The national postal operator runs parcel sorters whose tilting gates are each thrown by a small double-acting air cylinder. The cylinders are worn out, and it is tendering for 1,000 replacements a year. Depot fitters change seals with hand tools, so wearing parts must be standard sizes with more than one supplier.

The rear pivot sits between two supports, 64.8 mm apart inside. The left one unbolts and slides off sideways; it has a plain bearing, 9.53 mm in bore and 8.5 mm long. The right is a bare post, its face 19.05 mm behind the pivot axis. It has a No. 10 tapped hole 9.5 mm above the axis and two 5/32 in dowels, 6.3 mm below and 15.9 mm above it, all 36.65 mm from the cylinder's centreline. The gate's lever ends in an eye 11.11 mm wide and 9.3 mm in radius, for a 5/16 in pin; it isn't always square to the pivot. Air fittings are 1/8 NPT. The rod's end thread must be 3/8-24 UNF, to suit the depots' other rod ends.

The halls are dusty, at 0 to 50 °C; the air is filtered but unoiled.

| Need | Target |
|---|---|
| Stroke | 38.1 mm |
| Outward force at 6 bar | 720 N |
| Load moved, lifting included | 40 kg |
| Top speed | 300 mm/s |
| Pressure | 10 bar at most, 15 bar proof |
| Swing | 30° each way |
| Pivot to lever pin, retracted | 125 mm at most |
| Mass | 1.1 kg at most |
| Life | 2 million double strokes |
| Price | €110 at most |

The maker has a general machine and sheet-metal shop with presses, plastics moulding and printing. Its suppliers cover castings, forgings, extrusions, rubber, heat treatment, coatings and catalogue parts.

**Design reasoning**

**Force first, then length**

The gate needs 720 N outward at 6 bar. I allow a tenth for seal friction, so the piston needs 720 / 0.9 / 0.6 = 1,333 mm², a bore of 41.2 mm. The inch size 1-5/8 in (41.28 mm) gives 1,338 mm² and 803 N. With a 15.83 mm rod the return side has 1,142 mm² and 685 N. A lifted 40 kg weighs 392 N, 57% of the weaker stroke, which leaves something to accelerate it. At 10 bar the forces are 1,338 N out and 1,142 N in, and these size the structure.

The length limit shapes the layout. A tie-rod cylinder puts each port in an end block. The rear block would need about 17 mm for the port's spot face, where a plain closed end needs 5 mm. That puts the pin near 128 mm, over the allowed 125, and adds a static seal and four rods. I choose one round body with a closed rear and its ports in the side wall. Its length adds up as: rear wall 5, bumper 3, piston 12.4, stroke 38.1, bumper 3, head 18.5 and head seat 5, in all 85 mm.

The body is 6061 aluminium. It weighs about 0.4 kg; in steel it would be about 1.2 kg, over the limit for the whole cylinder. The price and 1,000 a year argue against casting tools or an extrusion die, so every metal piece that we make is cut from bar.

**A wall set by a pipe thread**

Pressure hardly loads the wall: at 15 bar the hoop stress is about 1.5 × 20.6 / 11.1 = 3 MPa. The port sets it. A 0.6 mm spot face, a 9.2 mm hole, a 0.8 mm floor and a 0.5 mm undercut in the bore make 11.1 mm, hence an outside diameter of 63.5 mm. That passes between the supports with 0.65 mm each side. A taper tap has no room for its lead below 7.75 mm of full thread, so the port threads are milled.

Each port ends in a 1.8 mm feed hole, which also limits the speed. Choked exhaust passes about 0.8 × 2.54 mm² × 199 m/s = 0.40 L/s. That is 300 mm/s inward and about 350 mm/s outward, so the outstroke wants its throttle trimmed.

The bore is honed, hard anodised and polished. A nylon band carries the piston and one O-ring seals it, so aluminium never rubs aluminium. At assembly the seal passes a 20° cone that opens to 42.6 mm, wider than its own 42.16 mm. The bore is undercut at both feeds, so a seal of nominal size goes past the front hole without being squeezed against it.

**Closing the front so that a fitter can open it**

A screwed-in head needs thread length and a pin spanner; a ring of screws needs a flange. I use a brass head on a shoulder, held by a spiral retaining ring. Its groove is only 0.8 mm deep, so a lip of 2.4 mm, three depths, is enough. A stamped circlip's deeper groove would need a longer lip. At proof pressure with the rod out, the ring takes 1,338 mm² × 1.5 = 2,007 N, or 18 MPa on the groove's 114 mm². A 3.2 mm side hole lets a punch lift the ring from its groove.

Brass could carry the stainless rod itself, but then a worn bearing would call for a head that only we make. So the rod runs in a bought bush of oil-soaked bronze, 5/8 in in bore and 1/2 in long, which costs 5 mm of length. The hole behind it is wider than its bore, so a punch from the front drives it out. Rod seal and wiper sit in the same turned head, and the wiper answers the dust. Front air runs round a gallery in the head and over two flats to the piston.

**Stopping the load**

Each piston face carries a 3 mm nitrile bumper. A full ring would shut air out of the middle: only 678 mm² would feel pressure at the start, 407 N against the load's 392 N. So the ring has a gap.

I take a bumper at about 3 kN/mm, still to be tested, and rate it for 0.25 J. Its blow is √(2 × 0.25 J × 3 kN/mm) = 1.2 kN. That energy is 5 kg at 300 mm/s, but 40 kg only up to 110 mm/s. The air and the load's weight push on behind it: at 10 bar, with the exhaust side empty, they make 1,338 + 392 = 1,730 N, and the blow reaches 1,730 + √(1,730² + 1,225²) = 3.8 kN, and the bumper must be proved against that before either speed is allowed. Air cushions would take more, but they need length and adjusting screws. So before release the gate needs a catalogue shock absorber at each end of its travel, sized for the 2.45 J of 40 kg at the untrimmed 350 mm/s plus the push of the air and of the load's weight; their room in the sorter is to be checked. Until it has them, meter-out throttles must hold 40 kg to 110 mm/s, or a slam could hurt a fitter.

**The pivot is the hardest-worked steel**

Two pins screwed into the side wall would shorten the cylinder, but two separate threads would have to put them on one axis. A single bar across the rear face has both journals ground in one pass. It costs 3.6 mm of length between pivot and body.

On the return stroke the body hangs from two No. 10 screws 52.4 mm apart, while the bearings hold the bar 36.65 mm from the centre. The moment at a screw is 571 N × 10.45 mm = 5,970 N·mm. The drilled section has a modulus of about 20.7 mm³, so it sees 288 MPa, reversing in part with every stroke. That is too close to the fatigue limit of soft steel, so the bar is 42CrMo4 tempered to 40 HRC. At about 1,100 MPa it yields near 4.3 kN of pull. If 40 kg arrives at 300 mm/s, its 1.8 J alone makes about 3.3 kN; at the untrimmed 350 mm/s it is 3.8 kN. With 10 bar and the load's weight pushing on, that grows to as much as 392 + √(1,730² + 3,834²) = 4.6 kN, which bends the bar, so the gate must not run 40 kg untrimmed without its shock absorbers.

The right journal runs in an oil-soaked bronze bush: 669 N / (9.53 × 7.94 mm) = 8.8 MPa, modest for a slow swing. The bush is pressed into a steel block on the post, where the dowels take the thrust. The machine's bearing carries the other half; one block alone can't.

**Rod end**

The rod has a female 3/8-24 thread, and a set screw joins it to a fork milled from 3/4 in square bar. Nothing keys the piston, so the fork turns to meet its lever. Spanner flats on the rod hold it while the fork is tightened. They lie on a 14.8 mm neck, smaller than the fitted seal's 15.1 mm, so no milled edge touches the seal. A pin of our own would tie the depots to one supplier, so a catalogue 5/16 in clevis pin, ordered case-hardened and held by an E-clip in its groove, joins the eye.

**Bought parts, air and assembly**

O-rings (AS568-220, -114 and -029), wiper, wear band, spiral ring, clevis pin, E-clip, bushes, screws, check valves and port plugs are catalogue items. Grease packed in at assembly lets the cylinder run on unoiled air. There is no wiring; two air tubes and the check valves' two pilot tubes need slack for the swing.

The bumpers are bonded to the piston, and the rod is screwed in with anaerobic adhesive, which also seals the thread. Piston and rod go into the bore, then the head with its bush and seals, then the ring. The trunnion bar, the fork with its pin, the block and the port plugs follow. On the machine the block goes onto its post first, then the left support slides over its journal. To reseal, the fitter props the gate, shuts off the air and vents both ports, then takes off the fork and the ring and draws everything out of the front.

**Check against the brief**

- Stroke: met, 38.1 mm between bumpers under no load; each gives about 0.3 mm at 6 bar.
- Force: 803 N before friction; 720 N to be tested.
- Load: 40 kg met on force in both directions once moving, with the exhaust throttled. A lift that starts with the rod out is to be tested: the bumper covers part of the piston and leaves 472 N before friction.
- Speed: missed at full load, which is held to 110 mm/s. For 5 kg, 300 mm/s is to be tested.
- Pressure: met by calculation: at 15 bar the flat rear wall, loaded more than the sides, sees about 0.75 × 1.5 × (21.2 / 5)² = 20 MPa, and 6061-T6 yields at about 276 MPa; each cylinder is still to be leak-tested at 15 bar.
- Swing: met for the body, which stays between the supports at every angle; the air fittings and check valves lean toward the left support, and their clearance is to be tested. The machine must provide the stop. Its supports also hold the cylinder endways, so the body can drift 0.65 mm and rub on one of them; thin thrust washers for these gaps have to be worked out.
- Pivot to pin: met, 115.8 mm retracted.
- Mass: met for the cylinder alone, about 0.93 kg from volumes; with its check valves it is to be weighed.
- Life: to be tested, the bar at its screw holes first.
- Halls: 0 to 50 °C is met by the seals, as nitrile works from about −30 to 100 °C and polyurethane to about 80 °C. Wear in dust and on unoiled air belongs in the life test.
- Standard wearing parts: met for O-rings, wiper, wear band, both bushes and the fork's pin; missed for the bumpers, which are our own. Before release they must become O-rings with air slots: their cord, how far they stand out of the piston and the size of the slots have to be worked out, and their stiffness is to be tested.
- Price: not costed, so the €110 stays open until every piece is priced; the check valves and shock absorbers add to it. Bar stock, free-cutting steel and catalogue rings and stud serve it.

Two weak spots remain. The bare cylinder would drop a raised load once the air is dumped. So two pilot-operated check valves with hand vents are packed with each cylinder, and the fitter screws them into the ports in place of the plugs. They hold the load only until the air leaks off. Before release the gate must also get a prop to set before venting, or a fitter could be hurt; its place and strength have to be worked out on the sorter. After venting, the air must be let in slowly, since an emptied cylinder has no exhaust to throttle. And with the rod out, its two guides are only about 19 mm apart, so the cylinder must not be used to guide the gate sideways.

The changes still needed before release are not in the model: it has the bonded bumpers, and it lacks the thrust washers, the shock absorbers and the gate's prop. The two check valves and the meter-out throttles are not in it either; its ports hold the plugs. The buyer must be asked whether the sorter has such throttles; if not, they must be packed too.

design.py (build123d, millimetres) builds the pieces and their assembly, and ends with product, the parts list, where each made piece names the folder of its shop programs. Its other words: bodies: what moves as one, the first standing still; joins: how the copies of a body hold; joints: a tree, each at 0 in the pose drawn; holds_by: the pair that keeps a setting, or hand, or load; loose: taken away before the rest moves; flexible: thin and springy; stops: copies that meet at the end of a range; order: each copy with the way it comes from, and how far; show: about six seconds of the product at work; stands: false if it is held, hung or bolted down; mounted: what a wall, door or bench holds; hosted: borne by the machine named in part_of; part_of: the larger machine; yearly: how many are made in a year; spec: the ratings, loads, sizes and flows of such a product; drives: what moves each axis; tools: tool points with their payload.

FILE: design.py
"""Round-body double-acting air cylinder, 1-5/8 in bore x 1-1/2 in stroke, with rear trunnion and rod clevis."""
import math

from build123d import *


UP = (Align.CENTER, Align.CENTER, Align.MIN)
DOWN = (Align.CENTER, Align.CENTER, Align.MAX)
EDGE = 0.4  # broken edges
LEAD_IN = 0.3  # chamfers where one piece enters another
LEAD_ANGLE = 20  # cones that a seal passes
LEAD_SLOPE = math.tan(math.radians(LEAD_ANGLE))
DRILL_POINT = 118

# Threads: major diameter, pitch, tap drill
PORT_THREAD, PORT_PITCH, PORT_DRILL = 10.24, 0.941, 8.5  # 1/8-27 NPT, ASME B1.20.1, measured at the spot face
PORT_TAPER = 1 / 16  # on the diameter
ROD_THREAD, ROD_PITCH, ROD_DRILL = 9.53, 1.058, 8.5  # 3/8-24 UNF
SCREW_THREAD, SCREW_PITCH, SCREW_DRILL = 4.83, 0.794, 4.05  # No. 10-32 UNF
SCREW_CLEAR = 5.1  # free fit for a No. 10 screw

# Cylinder
BORE = 41.28
STROKE = 38.1
ROD_BORE = 15.88
RATED_BAR, MOST_BAR, PROOF_BAR = 6, 10, 15

# Body
BODY_D = 63.5
BODY_L = 85
REAR_WALL = 5
FLOOR_R = 0.6
SEAT_D = 44.45  # counterbore for the head's flange and the ring
SEAT_DEPTH, SEAT_R = 5, 0.4
SEAT_LEAD = 1.0
BORE_LEAD = 1.8  # lead-in to ISO 3601-2; it opens wider than the largest piston seal, off centre by the wear band's play
MOUTH_R, BLEND_R = 0.2, 1  # the lead-in is rounded into the shoulder, and each cone that a seal passes into the bore
RING_GROOVE_D, RING_GROOVE_W = 46.05, 1.42  # for a 1-3/4 in medium-duty spiral ring, type WH-175
RING_LIP = 3 * (RING_GROOVE_D - SEAT_D) / 2  # three groove depths, as the ring's full rating asks
PORT_ANGLE = 37.5  # ports from the front toward the free journal
PORT_END = 10.7  # each port from its end face
SPOT_D, SPOT_DEPTH = 17, 0.6
PORT_THREADED = 7.75  # full thread for 4.1 hand-tight, three turns of the spanner and 0.8 to spare
PORT_DEPTH = 9.2  # below the spot face; leaves a floor of 0.8 over the undercut
FEED_D = 1.8  # chokes the exhaust, so that the piston runs at about 300 mm/s with the valve wide open
FEED_DROP = 3  # feed holes lie this far behind their ports, where no seal runs
FEED_RELIEF_W = 2  # the bore is undercut at both feeds: the piston's seal goes in past the front one unsqueezed, the hone runs out in the rear one
FEED_RELIEF_RAMP = 1.4  # lead-in to ISO 3601-2 for a 3.53 cord; it rises further than the seal is squeezed
PUSH_HOLE_D, PUSH_HOLE_END = 3.2, 3.7  # a punch through it lifts the retaining ring from its groove
PUSH_MOUTH_D = 3.8
SCREW_SPAN = 52.4
SCREW_TAPPED, SCREW_DRILLED = 14, 17

PORT_Z = (PORT_END, BODY_L - PORT_END)
PORT_SMALL = PORT_THREAD - PORT_THREADED * PORT_TAPER  # the thread is cut on its taper, and drawn plain at the major diameter of its small end
SPOT_R = BODY_D / 2 - SPOT_DEPTH
SEAT_Z = BODY_L - SEAT_DEPTH
RING_GROOVE_Z = BODY_L - RING_LIP - RING_GROOVE_W
PUSH_HOLE_Z = BODY_L - PUSH_HOLE_END
FEED_Z = [z - FEED_DROP for z in PORT_Z]
FEED_RELIEF_D = BORE + 2 * FEED_RELIEF_RAMP * LEAD_SLOPE

# Retaining ring
RING_T, RING_W = 1.24, 3  # two turns of flat wire
RING_GAP, RING_NOTCH = 8, 2.4  # between its two ends; for a screwdriver

# O-rings, AS568, nitrile 70 Shore A: bore and cord, then their grooves
PISTON_RING, PISTON_GROOVE_D, PISTON_GROOVE_W = (34.52, 3.53), 35.1, 4.8  # -220
ROD_RING, ROD_GROOVE_D, ROD_GROOVE_W = (15.54, 2.62), 20.35, 3.6  # -114
HEAD_RING, HEAD_GROOVE_D, HEAD_GROOVE_W = (37.82, 1.78), 38.6, 2.4  # -029

# Bumpers, nitrile 90 Shore A, about 3 kN/mm
BUMPER_OD, BUMPER_ID, BUMPER_T = 29, 19.2, 3
BUMPER_GAP, BUMPER_R = 3, 0.5  # air passes the gap and reaches the middle of the piston
BUMPER_SHIFT = 0.3  # the rim lies toward the gap, so that it bears on the rod's axis

# Piston; its origin is the face of its rear hub
PISTON_D, PISTON_T = 40.7, 12.4  # only the wear band touches the bore
HUB_D, HUB_H = BUMPER_ID - 0.2, 1.4  # each hub centres a bumper
PISTON_LAND = 1.4  # each side of the grooves
BAND_OD, BAND_ID, BAND_W, BAND_GAP = 41.15, 38.05, 3.1, 2
BAND_GROOVE_W = 3.4
PILOT_DEPTH = 1.6  # recess that centres the piston on the rod

PISTON_L = PISTON_T + 2 * HUB_H
BAND_GROOVE_Z = HUB_H + PISTON_LAND
PISTON_GROOVE_Z = BAND_GROOVE_Z + BAND_GROOVE_W + PISTON_LAND
PISTON_REST = REAR_WALL + BUMPER_T - HUB_H

# Rod head; its origin is the face that lies on the body's shoulder
FLANGE_D = SEAT_D - 0.1
FLANGE_T = 1.2  # leaves the ring 0.16 of play
FLANGE_EDGE = SEAT_R  # with the flange's play it clears the corner of the seat
SPIGOT_D = BORE - 0.07  # its lands centre the head in the honed bore, on both sides of the feed
HEAD_GROOVE_Z = -5
GALLERY_D, GALLERY_W = 38, 4  # air runs round the head in this groove
AIR_FLATS_AF = 38.4  # and over two flats to the piston
HEAD_BOSS_D = 28  # stands flush with the body's front face
ROD_BUSH_SEAT, ROD_BUSH_L = 19.05, 12.7  # 5/8 x 3/4 x 1/2 in bush
ROD_BUSH_DEPTH = ROD_BUSH_L + 0.2  # the bush lies below the face that the bumper meets
ROD_BUSH_BACK = 17.5  # hole behind the bush, where a punch from the front reaches its edge; air presses the rod seal the other way
ROD_HOLE = 16.1  # in front of the rod seal; the rod touches only the bush
ROD_GROOVE_Z = -4.2
WIPER_GROOVE_D, WIPER_GROOVE_W = 22.15, 3.15  # for a 5/8 in snap-in wiper, style D
THROAT_D, THROAT_L = 19.9, 1.2
WIPER_GRIP = 0.15  # its lip presses on the rod

HEAD_REACH = SEAT_Z - REAR_WALL - PISTON_T - 2 * BUMPER_T - STROKE
ROD_BUSH_Z = ROD_BUSH_DEPTH - HEAD_REACH - ROD_BUSH_L / 2
GALLERY_Z = FEED_Z[1] - GALLERY_W / 2 - SEAT_Z
WIPER_Z = SEAT_DEPTH - THROAT_L - WIPER_GROOVE_W

# Rod; its origin is the shoulder for the piston
ROD_D = ROD_BORE - 0.05
ROD_OUT = 8.1  # beyond the front face when retracted
NECK_D = 14.8  # under the fitted seal's bore of 15.1: seal and wiper pass the flats untouched and climb a turned cone
TAIL_L = 13.5
RELIEF_D, RELIEF_W = 8, 2
THREAD_CHAMFER = 0.8
FLATS_AF, FLATS_L = 12.65, 6.2  # for a 1/2 in spanner
ROD_TAPPED, ROD_DRILLED = 18.5, 21.5
STUD_L, STUD_IN, STUD_KEY, STUD_KEY_DEPTH = 25.4, 16, 4.76, 5

ROD_LEAD = (ROD_D - NECK_D) / 2 / LEAD_SLOPE
ROD_SEAT_Z = PISTON_REST + PISTON_L - PILOT_DEPTH
ROD_L = BODY_L + ROD_OUT - ROD_SEAT_Z

# Clevis and pin
CLEVIS_W = 19.05
CLEVIS_L = 28.6
SLOT_W, SLOT_DEPTH = 11.25, 19.05  # takes an eye 7/16 in wide, with a radius of 9.3 at most
EAR_R = 3
TIP_R = 1.5  # along the tips of the ears; it leads the eye in
PIN_HOLE = 7.94  # 5/16 in
PIN_Z = CLEVIS_L - CLEVIS_W / 2
CLEVIS_TURN = 4
PIN_D, PIN_L = PIN_HOLE - 0.04, 23.8  # 5/16 in clevis pin, grooved
PIN_HEAD_D, PIN_HEAD_H = 11.2, 2.4
CLIP_SPAN = 20.6  # from under the head to the groove
CLIP_GROOVE_D, CLIP_GROOVE_W = 6.35, 0.77  # for a 5/16 in E-ring, type 5133-31
CLIP_D, CLIP_T = 12.7, 0.64
CLIP_RELIEF_D, CLIP_MOUTH, CLIP_TOOTH = 9.2, 5.6, 2.6

# Trunnion
JOURNAL_BORE = 9.53  # 3/8 in
BAR_D, BAR_L = JOURNAL_BORE - 0.05, 82.6
BAR_FLAT = 3.6  # from the bar's axis to the flat that the body lies on
BAR_FLAT_L, BAR_FLAT_R = 64.8, 0.5
SCREW_SEAT, SCREW_SEAT_D = 3.3, 8.4  # from the bar's axis to the screws' seats
SCREW_HEAD_D, SCREW_HEAD_H = 7.92, 4.83
SCREW_L, SCREW_KEY, SCREW_KEY_DEPTH = 19.05, 3.97, 2.8
KNURLS, KNURL_W, KNURL_L = 36, 0.3, 4.0

# Pivot block; its origin is on the pivot axis, in the face toward the body
BLOCK_W, BLOCK_T = 31.75, 8.5  # square
BLOCK_FRONT, BLOCK_BELOW = 12.7, 11.1  # from the pivot to the front and to the lower face
BLOCK_R = 0.8
BOLT_RISE = 9.5  # fixing hole above the pivot
DOWEL_D, DOWEL_SPAN = 3.97, 22.2  # seats in the back for two 5/32 in dowels of the machine
DOWEL_DRILL, DOWEL_REAMED, DOWEL_DRILLED = 3.8, 7, 8.5
BUSH_SEAT, BUSH_L = 11.11, 7.94  # 3/8 x 7/16 x 5/16 in bush
BUSH_GRIP = 0.065  # a bush is sold this much larger than its seat; its bore is drawn as it closes when pressed in
BUSH_EDGE = 0.2

# Shipping plugs
PLUG_D, PLUG_RIM, PLUG_H, PLUG_TOP_D = 16.3, 0.8, 1.8, 9
PLUG_L, PLUG_TIP_D, PLUG_GRIP_L, PLUG_BORE = 5, 8.7, 3, 7.1
PLUG_PULL = 15

# Heights and places in the product, rod retracted
PIVOT_Z = BLOCK_BELOW
REAR_Z = PIVOT_Z + BAR_FLAT
PISTON_Z = REAR_Z + PISTON_REST
HEAD_Z = REAR_Z + SEAT_Z
ROD_END_Z = REAR_Z + BODY_L + ROD_OUT
EYE_Z = ROD_END_Z + PIN_Z
BLOCK_X = BAR_FLAT_L / 2
SWING = 30  # each way; the machine's linkage sets it


def point_height(d):
    return d / 2 / math.tan(math.radians(DRILL_POINT / 2))


def circles(part, d, z):
    """The round edges of diameter d at height z."""
    return [e for e in part.edges().filter_by(GeomType.CIRCLE) if abs(e.radius - d / 2) < 1e-3 and abs(e.arc_center.Z - z) < 1e-3]


def body_mouth():
    """Radius and height of the head's seat, from the front face to the start of the bore."""
    return [(SEAT_D / 2 + SEAT_LEAD * LEAD_SLOPE, BODY_L), (SEAT_D / 2, BODY_L - SEAT_LEAD), (SEAT_D / 2, SEAT_Z),
            (BORE / 2 + BORE_LEAD * LEAD_SLOPE, SEAT_Z), (BORE / 2, SEAT_Z - BORE_LEAD)]


def feed_relief(z):
    """Radius and height of the undercut at a feed, from the mouth inward."""
    half = FEED_RELIEF_W / 2
    return [(BORE / 2, z + half + FEED_RELIEF_RAMP), (FEED_RELIEF_D / 2, z + half), (FEED_RELIEF_D / 2, z - half), (BORE / 2, z - half - FEED_RELIEF_RAMP)]


def make_body():
    """The ports face -Y, the push-out hole +X. The bore is honed, and polished to Ra 0.3 after anodising."""
    with BuildPart() as body:
        Cylinder(BODY_D / 2, BODY_L, align=UP)
        chamfer(body.edges().filter_by(GeomType.CIRCLE), EDGE)
        with BuildSketch(Plane.XZ) as bore:
            Polygon((0, BODY_L), *body_mouth(), *feed_relief(FEED_Z[1]), *feed_relief(FEED_Z[0])[:2],
                    (FEED_RELIEF_D / 2, REAR_WALL), (0, REAR_WALL), align=None)
            *_, seat, lip, throat = body_mouth()
            above, *_, below = feed_relief(FEED_Z[1])
            for corner, radius in ((seat, SEAT_R), (lip, MOUTH_R), (throat, BLEND_R), (above, BLEND_R), (below, BLEND_R),
                                   ((FEED_RELIEF_D / 2, REAR_WALL), FLOOR_R)):
                fillet(bore.vertices().sort_by_distance(corner)[0], radius)
        revolve(axis=Axis.Z, mode=Mode.SUBTRACT)
        with Locations((0, 0, RING_GROOVE_Z)):
            Cylinder(RING_GROOVE_D / 2, RING_GROOVE_W, align=UP, mode=Mode.SUBTRACT)
        # 1/8 NPT ports in spot faces, each with a feed hole into its chamber
        with Locations(Plane.XZ.offset(SPOT_R)):
            with Locations(*[(0, z) for z in PORT_Z]):
                Cylinder(SPOT_D / 2, 2 * SPOT_DEPTH, align=UP, mode=Mode.SUBTRACT)
                CounterSinkHole(PORT_SMALL / 2, PORT_THREAD / 2, PORT_THREADED, counter_sink_angle=90)
                Cylinder(PORT_DRILL / 2, PORT_DEPTH, align=DOWN, mode=Mode.SUBTRACT)
            with Locations(*[(0, z) for z in FEED_Z]):
                Cylinder(FEED_D / 2, SPOT_R - BORE / 2, align=DOWN, mode=Mode.SUBTRACT)
        with Locations(Plane.YZ.offset(SEAT_D / 2 - EDGE)):
            with Locations((0, PUSH_HOLE_Z)):
                Cylinder(PUSH_HOLE_D / 2, BODY_D / 2, align=UP, mode=Mode.SUBTRACT)
                Cone(0, PUSH_HOLE_D / 2, point_height(PUSH_HOLE_D), align=DOWN, mode=Mode.SUBTRACT)
        with Locations(Plane.YZ.offset(BODY_D / 2)):
            with Locations((0, PUSH_HOLE_Z)):
                Cone(0, PUSH_MOUTH_D / 2, PUSH_MOUTH_D / 2, align=DOWN, mode=Mode.SUBTRACT)
        # Blind 10-32 holes for the trunnion
        with PolarLocations(SCREW_SPAN / 2, 2, start_angle=PORT_ANGLE):
            Cylinder(SCREW_THREAD / 2, SCREW_TAPPED, align=UP, mode=Mode.SUBTRACT)
            Cylinder(SCREW_DRILL / 2, SCREW_DRILLED, align=UP, mode=Mode.SUBTRACT)
            with Locations((0, 0, SCREW_DRILLED)):
                Cone(SCREW_DRILL / 2, 0, point_height(SCREW_DRILL), align=UP, mode=Mode.SUBTRACT)
    return body.part


def make_rod_head():
    """Closes the bore and holds the rod's bush; from the inside out: bush, rod seal, wiper."""
    with BuildPart() as head:
        with BuildSketch(Plane.XZ):
            Polygon((ROD_HOLE / 2, -HEAD_REACH), (SPIGOT_D / 2, -HEAD_REACH), (SPIGOT_D / 2, 0),
                    (FLANGE_D / 2, 0), (FLANGE_D / 2, FLANGE_T), (HEAD_BOSS_D / 2, FLANGE_T), (HEAD_BOSS_D / 2, SEAT_DEPTH),
                    (THROAT_D / 2, SEAT_DEPTH), (THROAT_D / 2, WIPER_Z), (ROD_HOLE / 2, WIPER_Z), align=None)
            for d, z, width in ((HEAD_GROOVE_D, HEAD_GROOVE_Z, HEAD_GROOVE_W), (GALLERY_D, GALLERY_Z, GALLERY_W)):
                with Locations((d / 2, z)):
                    Rectangle(FLANGE_D, width, align=(Align.MIN, Align.MIN), mode=Mode.SUBTRACT)
            for d, z, width in ((ROD_GROOVE_D, ROD_GROOVE_Z, ROD_GROOVE_W), (WIPER_GROOVE_D, WIPER_Z, WIPER_GROOVE_W),
                                (ROD_BUSH_SEAT, -HEAD_REACH, ROD_BUSH_DEPTH), (ROD_BUSH_BACK, -HEAD_REACH, HEAD_REACH + ROD_GROOVE_Z)):
                with Locations((0, z)):
                    Rectangle(d / 2, width, align=(Align.MIN, Align.MIN), mode=Mode.SUBTRACT)
        revolve(axis=Axis.Z)
        chamfer(circles(head, FLANGE_D, 0), FLANGE_EDGE)
        chamfer(circles(head, HEAD_BOSS_D, SEAT_DEPTH), EDGE)
        chamfer(circles(head, ROD_BUSH_SEAT, -HEAD_REACH) + circles(head, SPIGOT_D, -HEAD_REACH) + circles(head, THROAT_D, SEAT_DEPTH), LEAD_IN)
        with Locations((0, 0, GALLERY_Z)):
            with PolarLocations(AIR_FLATS_AF / 2, 2):
                Box(SPIGOT_D, SPIGOT_D, HEAD_REACH, align=(Align.MIN, Align.CENTER, Align.MAX), mode=Mode.SUBTRACT)
    return head.part


def make_piston():
    with BuildPart() as piston:
        with BuildSketch(Plane.XZ):
            Polygon((ROD_THREAD / 2, 0), (HUB_D / 2, 0), (HUB_D / 2, HUB_H), (PISTON_D / 2, HUB_H), (PISTON_D / 2, HUB_H + PISTON_T),
                    (HUB_D / 2, HUB_H + PISTON_T), (HUB_D / 2, PISTON_L), (ROD_BORE / 2, PISTON_L), (ROD_BORE / 2, PISTON_L - PILOT_DEPTH),
                    (ROD_THREAD / 2, PISTON_L - PILOT_DEPTH), align=None)
            for d, z, width in ((BAND_ID, BAND_GROOVE_Z, BAND_GROOVE_W), (PISTON_GROOVE_D, PISTON_GROOVE_Z, PISTON_GROOVE_W)):
                with Locations((d / 2, z)):
                    Rectangle(PISTON_D, width, align=(Align.MIN, Align.MIN), mode=Mode.SUBTRACT)
        revolve(axis=Axis.Z)
        chamfer(circles(piston, HUB_D, 0) + circles(piston, PISTON_D, HUB_H) + circles(piston, PISTON_D, HUB_H + PISTON_T)
                + circles(piston, HUB_D, PISTON_L) + circles(piston, ROD_BORE, PISTON_L), EDGE)
    return piston.part


def make_bumper():
    """One is bonded to each face of the piston; its gap is at +Y."""
    with BuildPart() as bumper:
        with BuildSketch() as flat:
            with Locations((0, BUMPER_SHIFT)):
                Circle(BUMPER_OD / 2)
            Circle(BUMPER_ID / 2, mode=Mode.SUBTRACT)
            Rectangle(BUMPER_GAP, BUMPER_OD, align=(Align.CENTER, Align.MIN), mode=Mode.SUBTRACT)
            fillet(flat.vertices().filter_by(lambda corner: corner.Y > 1), BUMPER_R)
        extrude(amount=BUMPER_T)
    return bumper.part


def make_rod():
    """Female 3/8-24 UNF at the front; a male tail of the same thread takes the piston."""
    with BuildPart() as rod:
        with BuildSketch(Plane.XZ):
            Polygon((0, -TAIL_L), (ROD_THREAD / 2, -TAIL_L), (ROD_THREAD / 2, -RELIEF_W), (RELIEF_D / 2, -RELIEF_W), (RELIEF_D / 2, 0),
                    (ROD_D / 2, 0), (ROD_D / 2, ROD_L - FLATS_L - ROD_LEAD), (NECK_D / 2, ROD_L - FLATS_L), (NECK_D / 2, ROD_L), (0, ROD_L), align=None)
        revolve(axis=Axis.Z)
        chamfer(circles(rod, ROD_THREAD, -TAIL_L), THREAD_CHAMFER)
        chamfer(circles(rod, ROD_D, 0) + circles(rod, NECK_D, ROD_L), EDGE)
        with Locations((0, 0, ROD_L)):
            Cylinder(ROD_THREAD / 2, ROD_TAPPED, align=DOWN, mode=Mode.SUBTRACT)
            Cylinder(ROD_DRILL / 2, ROD_DRILLED, align=DOWN, mode=Mode.SUBTRACT)
            with Locations((0, 0, -ROD_DRILLED)):
                Cone(0, ROD_DRILL / 2, point_height(ROD_DRILL), align=DOWN, mode=Mode.SUBTRACT)
            with PolarLocations(FLATS_AF / 2, 2):
                Box(ROD_D, ROD_D, FLATS_L, align=(Align.MIN, Align.CENTER, Align.MAX), mode=Mode.SUBTRACT)
    return rod.part


def make_clevis():
    with BuildPart() as clevis:
        with BuildSketch(Plane.XZ) as fork:
            Rectangle(CLEVIS_W, CLEVIS_L, align=(Align.CENTER, Align.MIN))
            with Locations((0, CLEVIS_L)):
                Rectangle(SLOT_W, SLOT_DEPTH, align=(Align.CENTER, Align.MAX), mode=Mode.SUBTRACT)
            fillet(fork.vertices().group_by(Axis.Y)[-1], TIP_R)
        extrude(amount=CLEVIS_W / 2, both=True)
        with BuildSketch(Plane.YZ) as ear:
            Rectangle(CLEVIS_W, CLEVIS_L, align=(Align.CENTER, Align.MIN))
            fillet(ear.vertices().group_by(Axis.Y)[-1], EAR_R)
        extrude(amount=CLEVIS_W / 2, both=True, mode=Mode.INTERSECT)
        chamfer(clevis.edges().group_by(Axis.Z)[0], EDGE)
        Cylinder(ROD_THREAD / 2, CLEVIS_L - SLOT_DEPTH, align=UP, mode=Mode.SUBTRACT)
        with Locations((0, 0, PIN_Z)):
            Cylinder(PIN_HOLE / 2, CLEVIS_W, rotation=(0, 90, 0), mode=Mode.SUBTRACT)
        mouths = ShapeList(circles(clevis, PIN_HOLE, PIN_Z)).sort_by(Axis.X)
        chamfer([mouths[0], mouths[-1]], LEAD_IN)
    return clevis.part


def make_trunnion_bar():
    """Hardened and tempered to 40 HRC for the section at its screws. Its two ends are the 3/8 in journals; the body lies on the flat between them."""
    with BuildPart() as bar:
        Cylinder(BAR_D / 2, BAR_L, rotation=(0, 90, 0))
        chamfer(bar.edges().filter_by(GeomType.CIRCLE), EDGE)
        with BuildSketch(Plane.XZ):
            with Locations((0, BAR_FLAT)):
                RectangleRounded(BAR_FLAT_L, BAR_D, BAR_FLAT_R, align=(Align.CENTER, Align.MIN))
        extrude(amount=BAR_D, both=True, mode=Mode.SUBTRACT)
        with GridLocations(SCREW_SPAN, 0, 2, 1):
            Cylinder(SCREW_CLEAR / 2, 2 * BAR_D, mode=Mode.SUBTRACT)
            with Locations((0, 0, -SCREW_SEAT)):
                Cylinder(SCREW_SEAT_D / 2, BAR_D, align=DOWN, mode=Mode.SUBTRACT)
    return bar.part


def make_pivot_block():
    """One No. 10 bolt draws its back onto a post of the machine; two dowels there line it up and take the thrust in shear."""
    with BuildPart() as block:
        with BuildSketch(Plane.YZ):
            with Locations((-BLOCK_FRONT, -BLOCK_BELOW)):
                RectangleRounded(BLOCK_W, BLOCK_W, BLOCK_R, align=(Align.MIN, Align.MIN))
            Circle(BUSH_SEAT / 2, mode=Mode.SUBTRACT)
        extrude(amount=BLOCK_T)
        chamfer(block.faces().filter_by(Axis.X).edges(), EDGE)
        with Locations(Plane.XZ.offset(BLOCK_FRONT)):
            with Locations((BLOCK_T / 2, BOLT_RISE)):
                CounterSinkHole(SCREW_CLEAR / 2, SCREW_CLEAR / 2 + LEAD_IN, counter_sink_angle=90)
        with Locations(Plane((BLOCK_T / 2, BLOCK_W - BLOCK_FRONT, BLOCK_W / 2 - BLOCK_BELOW), x_dir=(0, 0, 1), z_dir=(0, 1, 0))):
            with GridLocations(DOWEL_SPAN, 0, 2, 1):
                CounterSinkHole(DOWEL_D / 2, DOWEL_D / 2 + LEAD_IN, DOWEL_REAMED, counter_sink_angle=90)
                Cylinder(DOWEL_DRILL / 2, DOWEL_DRILLED, align=DOWN, mode=Mode.SUBTRACT)
                with Locations((0, 0, -DOWEL_DRILLED)):
                    Cone(0, DOWEL_DRILL / 2, point_height(DOWEL_DRILL), align=DOWN, mode=Mode.SUBTRACT)
    return block.part


# Bought parts

def make_bush(bore, seat, length):
    with BuildPart() as bush:
        with BuildSketch():
            Circle((seat + BUSH_GRIP) / 2)
            Circle(bore / 2, mode=Mode.SUBTRACT)
        extrude(amount=length / 2, both=True)
        chamfer(bush.edges().filter_by(GeomType.CIRCLE), BUSH_EDGE)
    return bush.part


def make_o_ring(bore, cord):
    with BuildPart() as ring:
        Torus((bore + cord) / 2, cord / 2)
    return ring.part


def make_wear_band():
    with BuildPart() as band:
        with BuildSketch():
            Circle(BAND_OD / 2)
            Circle(BAND_ID / 2, mode=Mode.SUBTRACT)
            Rectangle(BAND_GAP, BAND_OD, align=(Align.CENTER, Align.MIN), mode=Mode.SUBTRACT)
        extrude(amount=BAND_W / 2, both=True)
    return band.part


def make_rod_wiper():
    """Its heel lies in the groove, and its lip reaches out through the throat."""
    heel, lip, tip = ROD_D / 2 + EDGE, ROD_D / 2 - WIPER_GRIP, WIPER_GROOVE_W + THROAT_L
    with BuildPart() as wiper:
        with BuildSketch(Plane.XZ):
            Polygon((heel, 0), (WIPER_GROOVE_D / 2, 0), (WIPER_GROOVE_D / 2, WIPER_GROOVE_W), (THROAT_D / 2, WIPER_GROOVE_W),
                    (heel, tip), (lip, tip), (heel, WIPER_GROOVE_W - THROAT_L), align=None)
        revolve(axis=Axis.Z)
    return wiper.part


def make_retaining_ring():
    """Wound into its groove; between its two ends, at -Y, it is one turn thick."""
    with BuildPart() as ring:
        with BuildSketch():
            Circle(RING_GROOVE_D / 2)
            Circle(RING_GROOVE_D / 2 - RING_W, mode=Mode.SUBTRACT)
        extrude(amount=RING_T)
        with BuildSketch(Plane.XY.offset(RING_T)):
            Rectangle(RING_GAP, RING_GROOVE_D, align=(Align.CENTER, Align.MAX))
            with Locations((RING_GAP / 2, -RING_GROOVE_D / 2)):
                Circle(RING_NOTCH)
        extrude(amount=-RING_T / 2, mode=Mode.SUBTRACT)
    return ring.part


def make_clevis_pin():
    """Its origin lies under its head."""
    with BuildPart() as pin:
        Cylinder(PIN_HEAD_D / 2, PIN_HEAD_H, align=UP)
        Cylinder(PIN_D / 2, PIN_L, align=DOWN)
        chamfer(circles(pin, PIN_HEAD_D, PIN_HEAD_H) + circles(pin, PIN_D, -PIN_L), LEAD_IN)
        with BuildSketch(Plane.XZ):
            with Locations((CLIP_GROOVE_D / 2, -CLIP_SPAN)):
                Rectangle(PIN_D, CLIP_GROOVE_W, align=(Align.MIN, Align.MAX))
        revolve(axis=Axis.Z, mode=Mode.SUBTRACT)
    return pin.part


def make_pin_clip():
    """An E-ring with three teeth, open toward +Y."""
    with BuildPart() as clip:
        with BuildSketch():
            Circle(CLIP_D / 2)
            Circle(CLIP_RELIEF_D / 2, mode=Mode.SUBTRACT)
            Rectangle(CLIP_TOOTH, CLIP_D / 2, align=(Align.CENTER, Align.MAX))
            Rectangle(CLIP_D, CLIP_D / 2, align=(Align.CENTER, Align.MIN))
            Circle(CLIP_D / 2, mode=Mode.INTERSECT)
            Circle(CLIP_GROOVE_D / 2, mode=Mode.SUBTRACT)
            Rectangle(CLIP_MOUTH, CLIP_D, align=(Align.CENTER, Align.MIN), mode=Mode.SUBTRACT)
            Polygon((0, -CLIP_MOUTH / 2), (CLIP_RELIEF_D / 2, CLIP_D / 2), (-CLIP_RELIEF_D / 2, CLIP_D / 2), align=None, mode=Mode.SUBTRACT)
        extrude(amount=CLIP_T / 2, both=True)
    return clip.part


def make_trunnion_screw():
    with BuildPart() as screw:
        Cylinder(SCREW_HEAD_D / 2, SCREW_HEAD_H, align=UP)
        Cylinder(SCREW_THREAD / 2, SCREW_L, align=DOWN)
        chamfer(circles(screw, SCREW_HEAD_D, SCREW_HEAD_H) + circles(screw, SCREW_THREAD, -SCREW_L), EDGE)
        with BuildSketch(Plane.XY.offset(SCREW_HEAD_H)):
            RegularPolygon(SCREW_KEY / 2, 6, major_radius=False)
        extrude(amount=-SCREW_KEY_DEPTH, mode=Mode.SUBTRACT)
        with BuildSketch():
            with PolarLocations(SCREW_HEAD_D / 2, KNURLS, start_angle=180 / KNURLS):
                Rectangle(KNURL_W, KNURL_W, rotation=45)
        extrude(amount=KNURL_L, mode=Mode.SUBTRACT)
    return screw.part


def make_clevis_stud():
    with BuildPart() as stud:
        Cylinder(ROD_THREAD / 2, STUD_L, align=UP)
        chamfer(stud.edges().filter_by(GeomType.CIRCLE), THREAD_CHAMFER)
        with BuildSketch(Plane.XY.offset(STUD_L)):
            RegularPolygon(STUD_KEY / 2, 6, major_radius=False)
        extrude(amount=-STUD_KEY_DEPTH, mode=Mode.SUBTRACT)
    return stud.part


def make_port_plug():
    # Its hollow shank grips the crests of the port's thread; like the thread, it is drawn at the major diameter
    with BuildPart() as plug:
        with BuildSketch(Plane.XZ):
            Polygon((0, 0), (PLUG_BORE / 2, 0), (PLUG_BORE / 2, -PLUG_L), (PLUG_TIP_D / 2, -PLUG_L), (PORT_SMALL / 2, -PLUG_GRIP_L),
                    (PORT_SMALL / 2, 0), (PLUG_D / 2, 0), (PLUG_D / 2, PLUG_RIM), (PLUG_TOP_D / 2, PLUG_H), (0, PLUG_H), align=None)
        revolve(axis=Axis.Z)
        fillet(circles(plug, PLUG_D, PLUG_RIM), EDGE)
    return plug.part


BARREL = Location((0, 0, REAR_Z), (0, 0, -PORT_ANGLE))
SPUN = Rot(0, 0, CLEVIS_TURN)
EYE = SPUN * Location((0, 0, EYE_Z), (0, 90, 0))
PORTS = [BARREL * Location((0, -SPOT_R, z), (90, 0, 0)) for z in PORT_Z]

if __name__ == "__main__":
    screw, plug, bumper = make_trunnion_screw(), make_port_plug(), make_bumper()
    assembly = Compound(children=[
        Location((BLOCK_X, 0, PIVOT_Z)) * make_pivot_block(),  # Pivot block-1
        Location((BLOCK_X + BLOCK_T / 2, 0, PIVOT_Z), (0, 90, 0)) * make_bush(JOURNAL_BORE, BUSH_SEAT, BUSH_L),  # Pivot bush-1
        Location((0, 0, PIVOT_Z)) * make_trunnion_bar(),  # Trunnion bar-1
        *[Location((side * SCREW_SPAN / 2, 0, PIVOT_Z - SCREW_SEAT), (180, 0, 0)) * screw for side in (-1, 1)],  # Trunnion screw
        BARREL * make_body(),  # Body-1
        Location((0, 0, HEAD_Z)) * make_rod_head(),  # Rod head-1
        Location((0, 0, HEAD_Z + ROD_BUSH_Z)) * make_bush(ROD_BORE, ROD_BUSH_SEAT, ROD_BUSH_L),  # Rod bush-1
        Location((0, 0, HEAD_Z + HEAD_GROOVE_Z + HEAD_GROOVE_W / 2)) * make_o_ring(*HEAD_RING),  # Head O-ring-1
        Location((0, 0, HEAD_Z + ROD_GROOVE_Z + ROD_GROOVE_W / 2)) * make_o_ring(*ROD_RING),  # Rod O-ring-1
        Location((0, 0, HEAD_Z + WIPER_Z)) * make_rod_wiper(),  # Rod wiper-1
        BARREL * Location((0, 0, RING_GROOVE_Z)) * make_retaining_ring(),  # Retaining ring-1
        Location((0, 0, PISTON_Z)) * make_piston(),  # Piston-1
        Location((0, 0, PISTON_Z + PISTON_GROOVE_Z + PISTON_RING[1] / 2)) * make_o_ring(*PISTON_RING),  # Piston O-ring-1
        Location((0, 0, PISTON_Z + BAND_GROOVE_Z + BAND_GROOVE_W / 2)) * make_wear_band(),  # Wear band-1
        *[Location((0, 0, PISTON_Z + HUB_H + z)) * bumper for z in (-BUMPER_T, PISTON_T)],  # Bumper
        SPUN * Location((0, 0, REAR_Z + ROD_SEAT_Z)) * make_rod(),  # Rod-1
        Location((0, 0, ROD_END_Z - STUD_IN)) * make_clevis_stud(),  # Clevis stud-1
        SPUN * Location((0, 0, ROD_END_Z)) * make_clevis(),  # Clevis-1
        EYE * Location((0, 0, CLIP_SPAN / 2)) * make_clevis_pin(),  # Clevis pin-1
        EYE * Location((0, 0, -(CLIP_SPAN + CLIP_GROOVE_W) / 2)) * make_pin_clip(),  # Pin clip-1
        *[port * plug for port in PORTS],  # Port plug
    ])


def way(place):
    """The direction of a place's own Z."""
    return list(Plane(place).z_dir)


def in_port(k):
    """A point deep in a port, below its plug."""
    return list((PORTS[k] * Pos(0, 0, -PORT_THREADED)).position)


def thread(male, d, pitch, start, end):
    return {"male": male, "d": d, "pitch": pitch, "from": [0, 0, start], "to": [0, 0, end]}


PUSH_AREA = math.pi / 4 * BORE ** 2
PULL_AREA = PUSH_AREA - math.pi / 4 * ROD_D ** 2
PORT_WAY, PIN_WAY = way(PORTS[0]), way(EYE)

product = {
    "name": "Round air cylinder, 1-5/8 x 1-1/2 in, with trunnion and rod clevis",
    "yearly": 1000,
    "pieces": {
        "Body": {"folder": "body", "material": "aluminium 6061-T6", "finish": "anodised aluminium"},
        "Rod head": {"folder": "rod_head", "material": "brass C360", "finish": "brass"},
        "Piston": {"folder": "piston", "material": "aluminium 6061-T6", "finish": "aluminium",
                   "threads": [thread(False, ROD_THREAD, ROD_PITCH, PISTON_L - PILOT_DEPTH, 0)]},
        "Bumper": {"folder": "bumper", "material": "rubber NBR", "finish": "black rubber"},
        "Rod": {"folder": "rod", "material": "stainless steel 303", "finish": "stainless steel",
                "threads": [thread(True, ROD_THREAD, ROD_PITCH, -RELIEF_W, -TAIL_L), thread(False, ROD_THREAD, ROD_PITCH, ROD_L, ROD_L - ROD_TAPPED)]},
        "Clevis": {"folder": "clevis", "material": "free-cutting steel 11SMnPb30", "finish": "blackened steel",
                   "threads": [thread(False, ROD_THREAD, ROD_PITCH, 0, CLEVIS_L - SLOT_DEPTH)]},
        "Clevis pin": {"bought": "clevis pin 5/16 in, case-hardened, grooved for an E-clip 13/16 in from its head", "material": "free-cutting steel 11SMnPb30",
                       "finish": "blackened steel", "grams": 10.9},
        "Trunnion bar": {"folder": "trunnion_bar", "material": "alloy steel 42CrMo4", "finish": "blackened steel"},
        "Pivot block": {"folder": "pivot_block", "material": "free-cutting steel 11SMnPb30", "finish": "blackened steel"},
        "Pivot bush": {"bought": "sintered bronze bush 3/8 x 7/16 x 5/16 in", "material": "sintered bronze, oil-soaked", "finish": "bronze", "grams": 1.4},
        "Rod bush": {"bought": "sintered bronze bush 5/8 x 3/4 x 1/2 in", "material": "sintered bronze, oil-soaked", "finish": "bronze", "grams": 7.4},
        "Trunnion screw": {"bought": "socket cap screw 10-32 UNF x 3/4 in, knurled head", "material": "alloy steel", "finish": "blackened steel", "grams": 4.1,
                           "threads": [thread(True, SCREW_THREAD, SCREW_PITCH, 0, -SCREW_L)]},
        "Clevis stud": {"bought": "socket set screw 3/8-24 UNF x 1 in", "material": "alloy steel", "finish": "blackened steel", "grams": 12,
                        "threads": [thread(True, ROD_THREAD, ROD_PITCH, STUD_L, 0)]},
        "Retaining ring": {"bought": "spiral retaining ring WH-175, internal, 1-3/4 in", "material": "spring steel", "finish": "blackened steel", "grams": 3.8, "flexible": True},
        "Pin clip": {"bought": "E-clip 5133-31 for a 5/16 in shaft", "material": "spring steel", "finish": "blackened steel", "grams": 0.3, "flexible": True},
        "Piston O-ring": {"bought": "ORING %gx%g" % PISTON_RING, "material": "rubber NBR", "finish": "black rubber"},
        "Rod O-ring": {"bought": "ORING %gx%g" % ROD_RING, "material": "rubber NBR", "finish": "black rubber"},
        "Head O-ring": {"bought": "ORING %gx%g" % HEAD_RING, "material": "rubber NBR", "finish": "black rubber"},
        "Rod wiper": {"bought": "snap-in rod wiper, style D, for a 5/8 in rod", "material": "polyurethane rubber", "finish": "black rubber", "grams": 0.7},
        "Wear band": {"bought": "split nylon wear ring 1-5/8 x 1/8 x 1/16 in", "material": "PA6", "finish": "white plastic", "grams": 0.7, "flexible": True},
        "Port plug": {"bought": "push-in shipping plug for 1/8 NPT", "material": "LDPE", "finish": "#e0d232 plastic", "grams": 0.5},
    },
    "bodies": {
        "block": ["Pivot block-1", "Pivot bush-1"],
        "barrel": ["Body-1", "Trunnion bar-1", "Trunnion screw-1", "Trunnion screw-2", "Rod head-1", "Rod bush-1", "Head O-ring-1", "Rod O-ring-1",
                   "Rod wiper-1", "Retaining ring-1"],
        "rod": ["Piston-1", "Piston O-ring-1", "Wear band-1", "Bumper-1", "Bumper-2", "Rod-1", "Clevis stud-1", "Clevis-1"],
        "pin": ["Clevis pin-1", "Pin clip-1"],
        "rear plug": ["Port plug-1"],
        "front plug": ["Port plug-2"],
    },
    # Anaerobic adhesive locks the piston on the rod and seals its thread against the air.
    "joins": [["Pivot bush-1", "Pivot block-1", "press"], ["Rod bush-1", "Rod head-1", "press"], ["Piston-1", "Rod-1", "glue"],
              ["Bumper-1", "Piston-1", "glue"], ["Bumper-2", "Piston-1", "glue"]],
    "joints": [
        # The trunnion runs in two bearings, each with half the thrust: the pivot block, and the machine's own on the left journal.
        # Between them they shut the body in endways. The cylinder has no stop of its own; the machine's lever keeps it within SWING
        {"name": "swing", "type": "hinge", "on": "block", "moves": "barrel", "at": [0, 0, PIVOT_Z], "axis": [1, 0, 0], "hosted": True, "holds_by": "load"},
        {"name": "stroke", "type": "turn-slide", "on": "barrel", "moves": "rod", "at": [0, 0, HEAD_Z], "axis": [0, 0, 1], "range": {"slide": [0, STROKE]}},
        {"name": "clevis pin", "type": "hinge", "on": "rod", "moves": "pin", "at": [0, 0, EYE_Z], "axis": PIN_WAY},
        # The shipping plugs only stick in the ports, and are pulled before the air lines go on
        *[{"name": f"{end} plug", "type": "slide", "on": "barrel", "moves": f"{end} plug", "at": list(port.position), "axis": PORT_WAY,
           "range": [0, PLUG_PULL], "loose": True} for end, port in zip(("rear", "front"), PORTS)],
    ],
    "stops": [{"joint": "stroke.slide", "at": 0, "between": ["Bumper-1", "Body-1"]},
              {"joint": "stroke.slide", "at": STROKE, "between": ["Bumper-2", "Rod head-1"]}],
    # Supply: filtered air at 6 bar, 10 bar at most, from the machine's four-way valve; there are no cables or sensors.
    # The rear port extends the rod with 803 N, the front port retracts it with 685 N; the drive is rated by the weaker way.
    # Once the air is dumped, the two check valves packed with the cylinder hold a raised load until the air leaks off.
    "drives": [{"joint": "stroke.slide", "by": ["Body-1", "Piston-1"], "rated": round(PULL_AREA * RATED_BAR / 10), "peak": round(PULL_AREA * MOST_BAR / 10), "speed": 300}],
    "tools": [{"on": "Clevis-1", "at": [0, 0, EYE_Z], "payload_kg": 40}],
    # Bore, rod, rod bearing, wear band, wiper and all O-rings with their grooves are packed with PTFE grease (NLGI 2) as they go in,
    # so the cylinder runs on unoiled air. The bumpers are bonded before that.
    "order": [
        {"put": ["Body-1"]},
        {"group": "piston and rod", "steps": [
            {"put": ["Piston-1"]},
            {"put": ["Bumper-1"], "from": [0, 0, -1], "travel": 10},
            {"put": ["Bumper-2"], "from": [0, 0, 1], "travel": 10},
            {"put": ["Rod-1"], "from": [0, 0, 1], "travel": 20},
            {"put": ["Piston O-ring-1"], "from": [0, 0, -1], "travel": 20},
            {"put": ["Wear band-1"], "from": [0, 0, -1], "travel": 15}]},
        {"put": ["@piston and rod"], "from": [0, 0, 1], "travel": 90},
        {"group": "head", "steps": [
            {"put": ["Rod head-1"]},
            {"put": ["Rod bush-1"], "from": [0, 0, -1], "travel": 20},
            {"put": ["Rod O-ring-1"], "from": [0, 0, 1], "travel": 15},
            {"put": ["Rod wiper-1"], "from": [0, 0, 1], "travel": 10},
            {"put": ["Head O-ring-1"], "from": [0, 0, -1], "travel": 20}]},
        {"put": ["@head"], "from": [0, 0, 1], "travel": 35},
        {"put": ["Retaining ring-1"], "from": [0, 0, 1], "travel": 15},
        {"put": ["Trunnion bar-1"], "from": [0, 0, -1], "travel": 15},
        {"put": ["Trunnion screw-1", "Trunnion screw-2"], "from": [0, 0, -1], "travel": 25},
        {"put": ["Clevis stud-1"], "from": [0, 0, 1], "travel": 20},
        {"put": ["Clevis-1"], "from": [0, 0, 1], "travel": 20},
        {"put": ["Clevis pin-1"], "from": PIN_WAY, "travel": 30},
        {"put": ["Pin clip-1"], "from": way(SPUN * Rot(90, 0, 0)), "travel": 15},
        {"group": "pivot", "steps": [{"put": ["Pivot block-1"]}, {"put": ["Pivot bush-1"], "from": [1, 0, 0], "travel": 12}]},
        {"put": ["@pivot"], "from": [1, 0, 0], "travel": 15},
        {"put": ["Port plug-1", "Port plug-2"], "from": PORT_WAY, "travel": 10},
    ],
    "show": [
        {"move": {"rear plug": PLUG_PULL, "front plug": PLUG_PULL}, "seconds": 0.6},
        {"move": {"stroke.turn": -CLEVIS_TURN + 90}, "seconds": 0.6},
        {"move": {"stroke.turn": -CLEVIS_TURN}, "seconds": 0.6},
        {"move": {"stroke.slide": STROKE, "swing": SWING, "clevis pin": -2 * SWING}, "seconds": 1.1},
        {"move": {"stroke.slide": 0, "swing": 0, "clevis pin": 0}, "seconds": 1.1},
        {"move": {"stroke.slide": STROKE, "swing": -SWING, "clevis pin": 2 * SWING}, "seconds": 1.1},
        {"move": {"stroke.slide": 0, "swing": 0, "clevis pin": 0}, "seconds": 1.1},
    ],
    "stands": False,
    "mounted": ["Pivot block-1"],  # by the machine's own bolt and dowels
    "part_of": "automation machine",
    "spec": {
        "grams": 930,
        "size": [BAR_L, BODY_D, ROD_END_Z + CLEVIS_L],
        "mates": [["Body-1", "1/8 NPT"], ["Rod-1", "3/8-24"]],
        "work": [{"drive": "stroke.slide", "by": "fluid", "out": "stroke.slide", "travel": STROKE, "newtons": 720, "rated": round(PUSH_AREA * RATED_BAR / 10)}],
        "loads": [{"in": "Body-1", "bar": PROOF_BAR},
                  {"on": "Clevis pin-1", "newtons": round(PUSH_AREA * MOST_BAR / 10), "way": [0, 0, -1], "at": [0, 0, EYE_Z]},
                  {"on": "Clevis pin-1", "newtons": round(PULL_AREA * MOST_BAR / 10), "way": [0, 0, 1], "at": [0, 0, EYE_Z]}],
        "flows": [{"of": "air", "bar": MOST_BAR, "in": in_port(0), "out": [0, (BUMPER_OD + BORE) / 4, REAR_Z + REAR_WALL + BUMPER_T / 2], "bore": FEED_D},
                  {"of": "air", "bar": MOST_BAR, "in": in_port(1), "out": [0, (ROD_D + BORE) / 4, REAR_Z + BODY_L / 2], "bore": FEED_D}],
    },
}
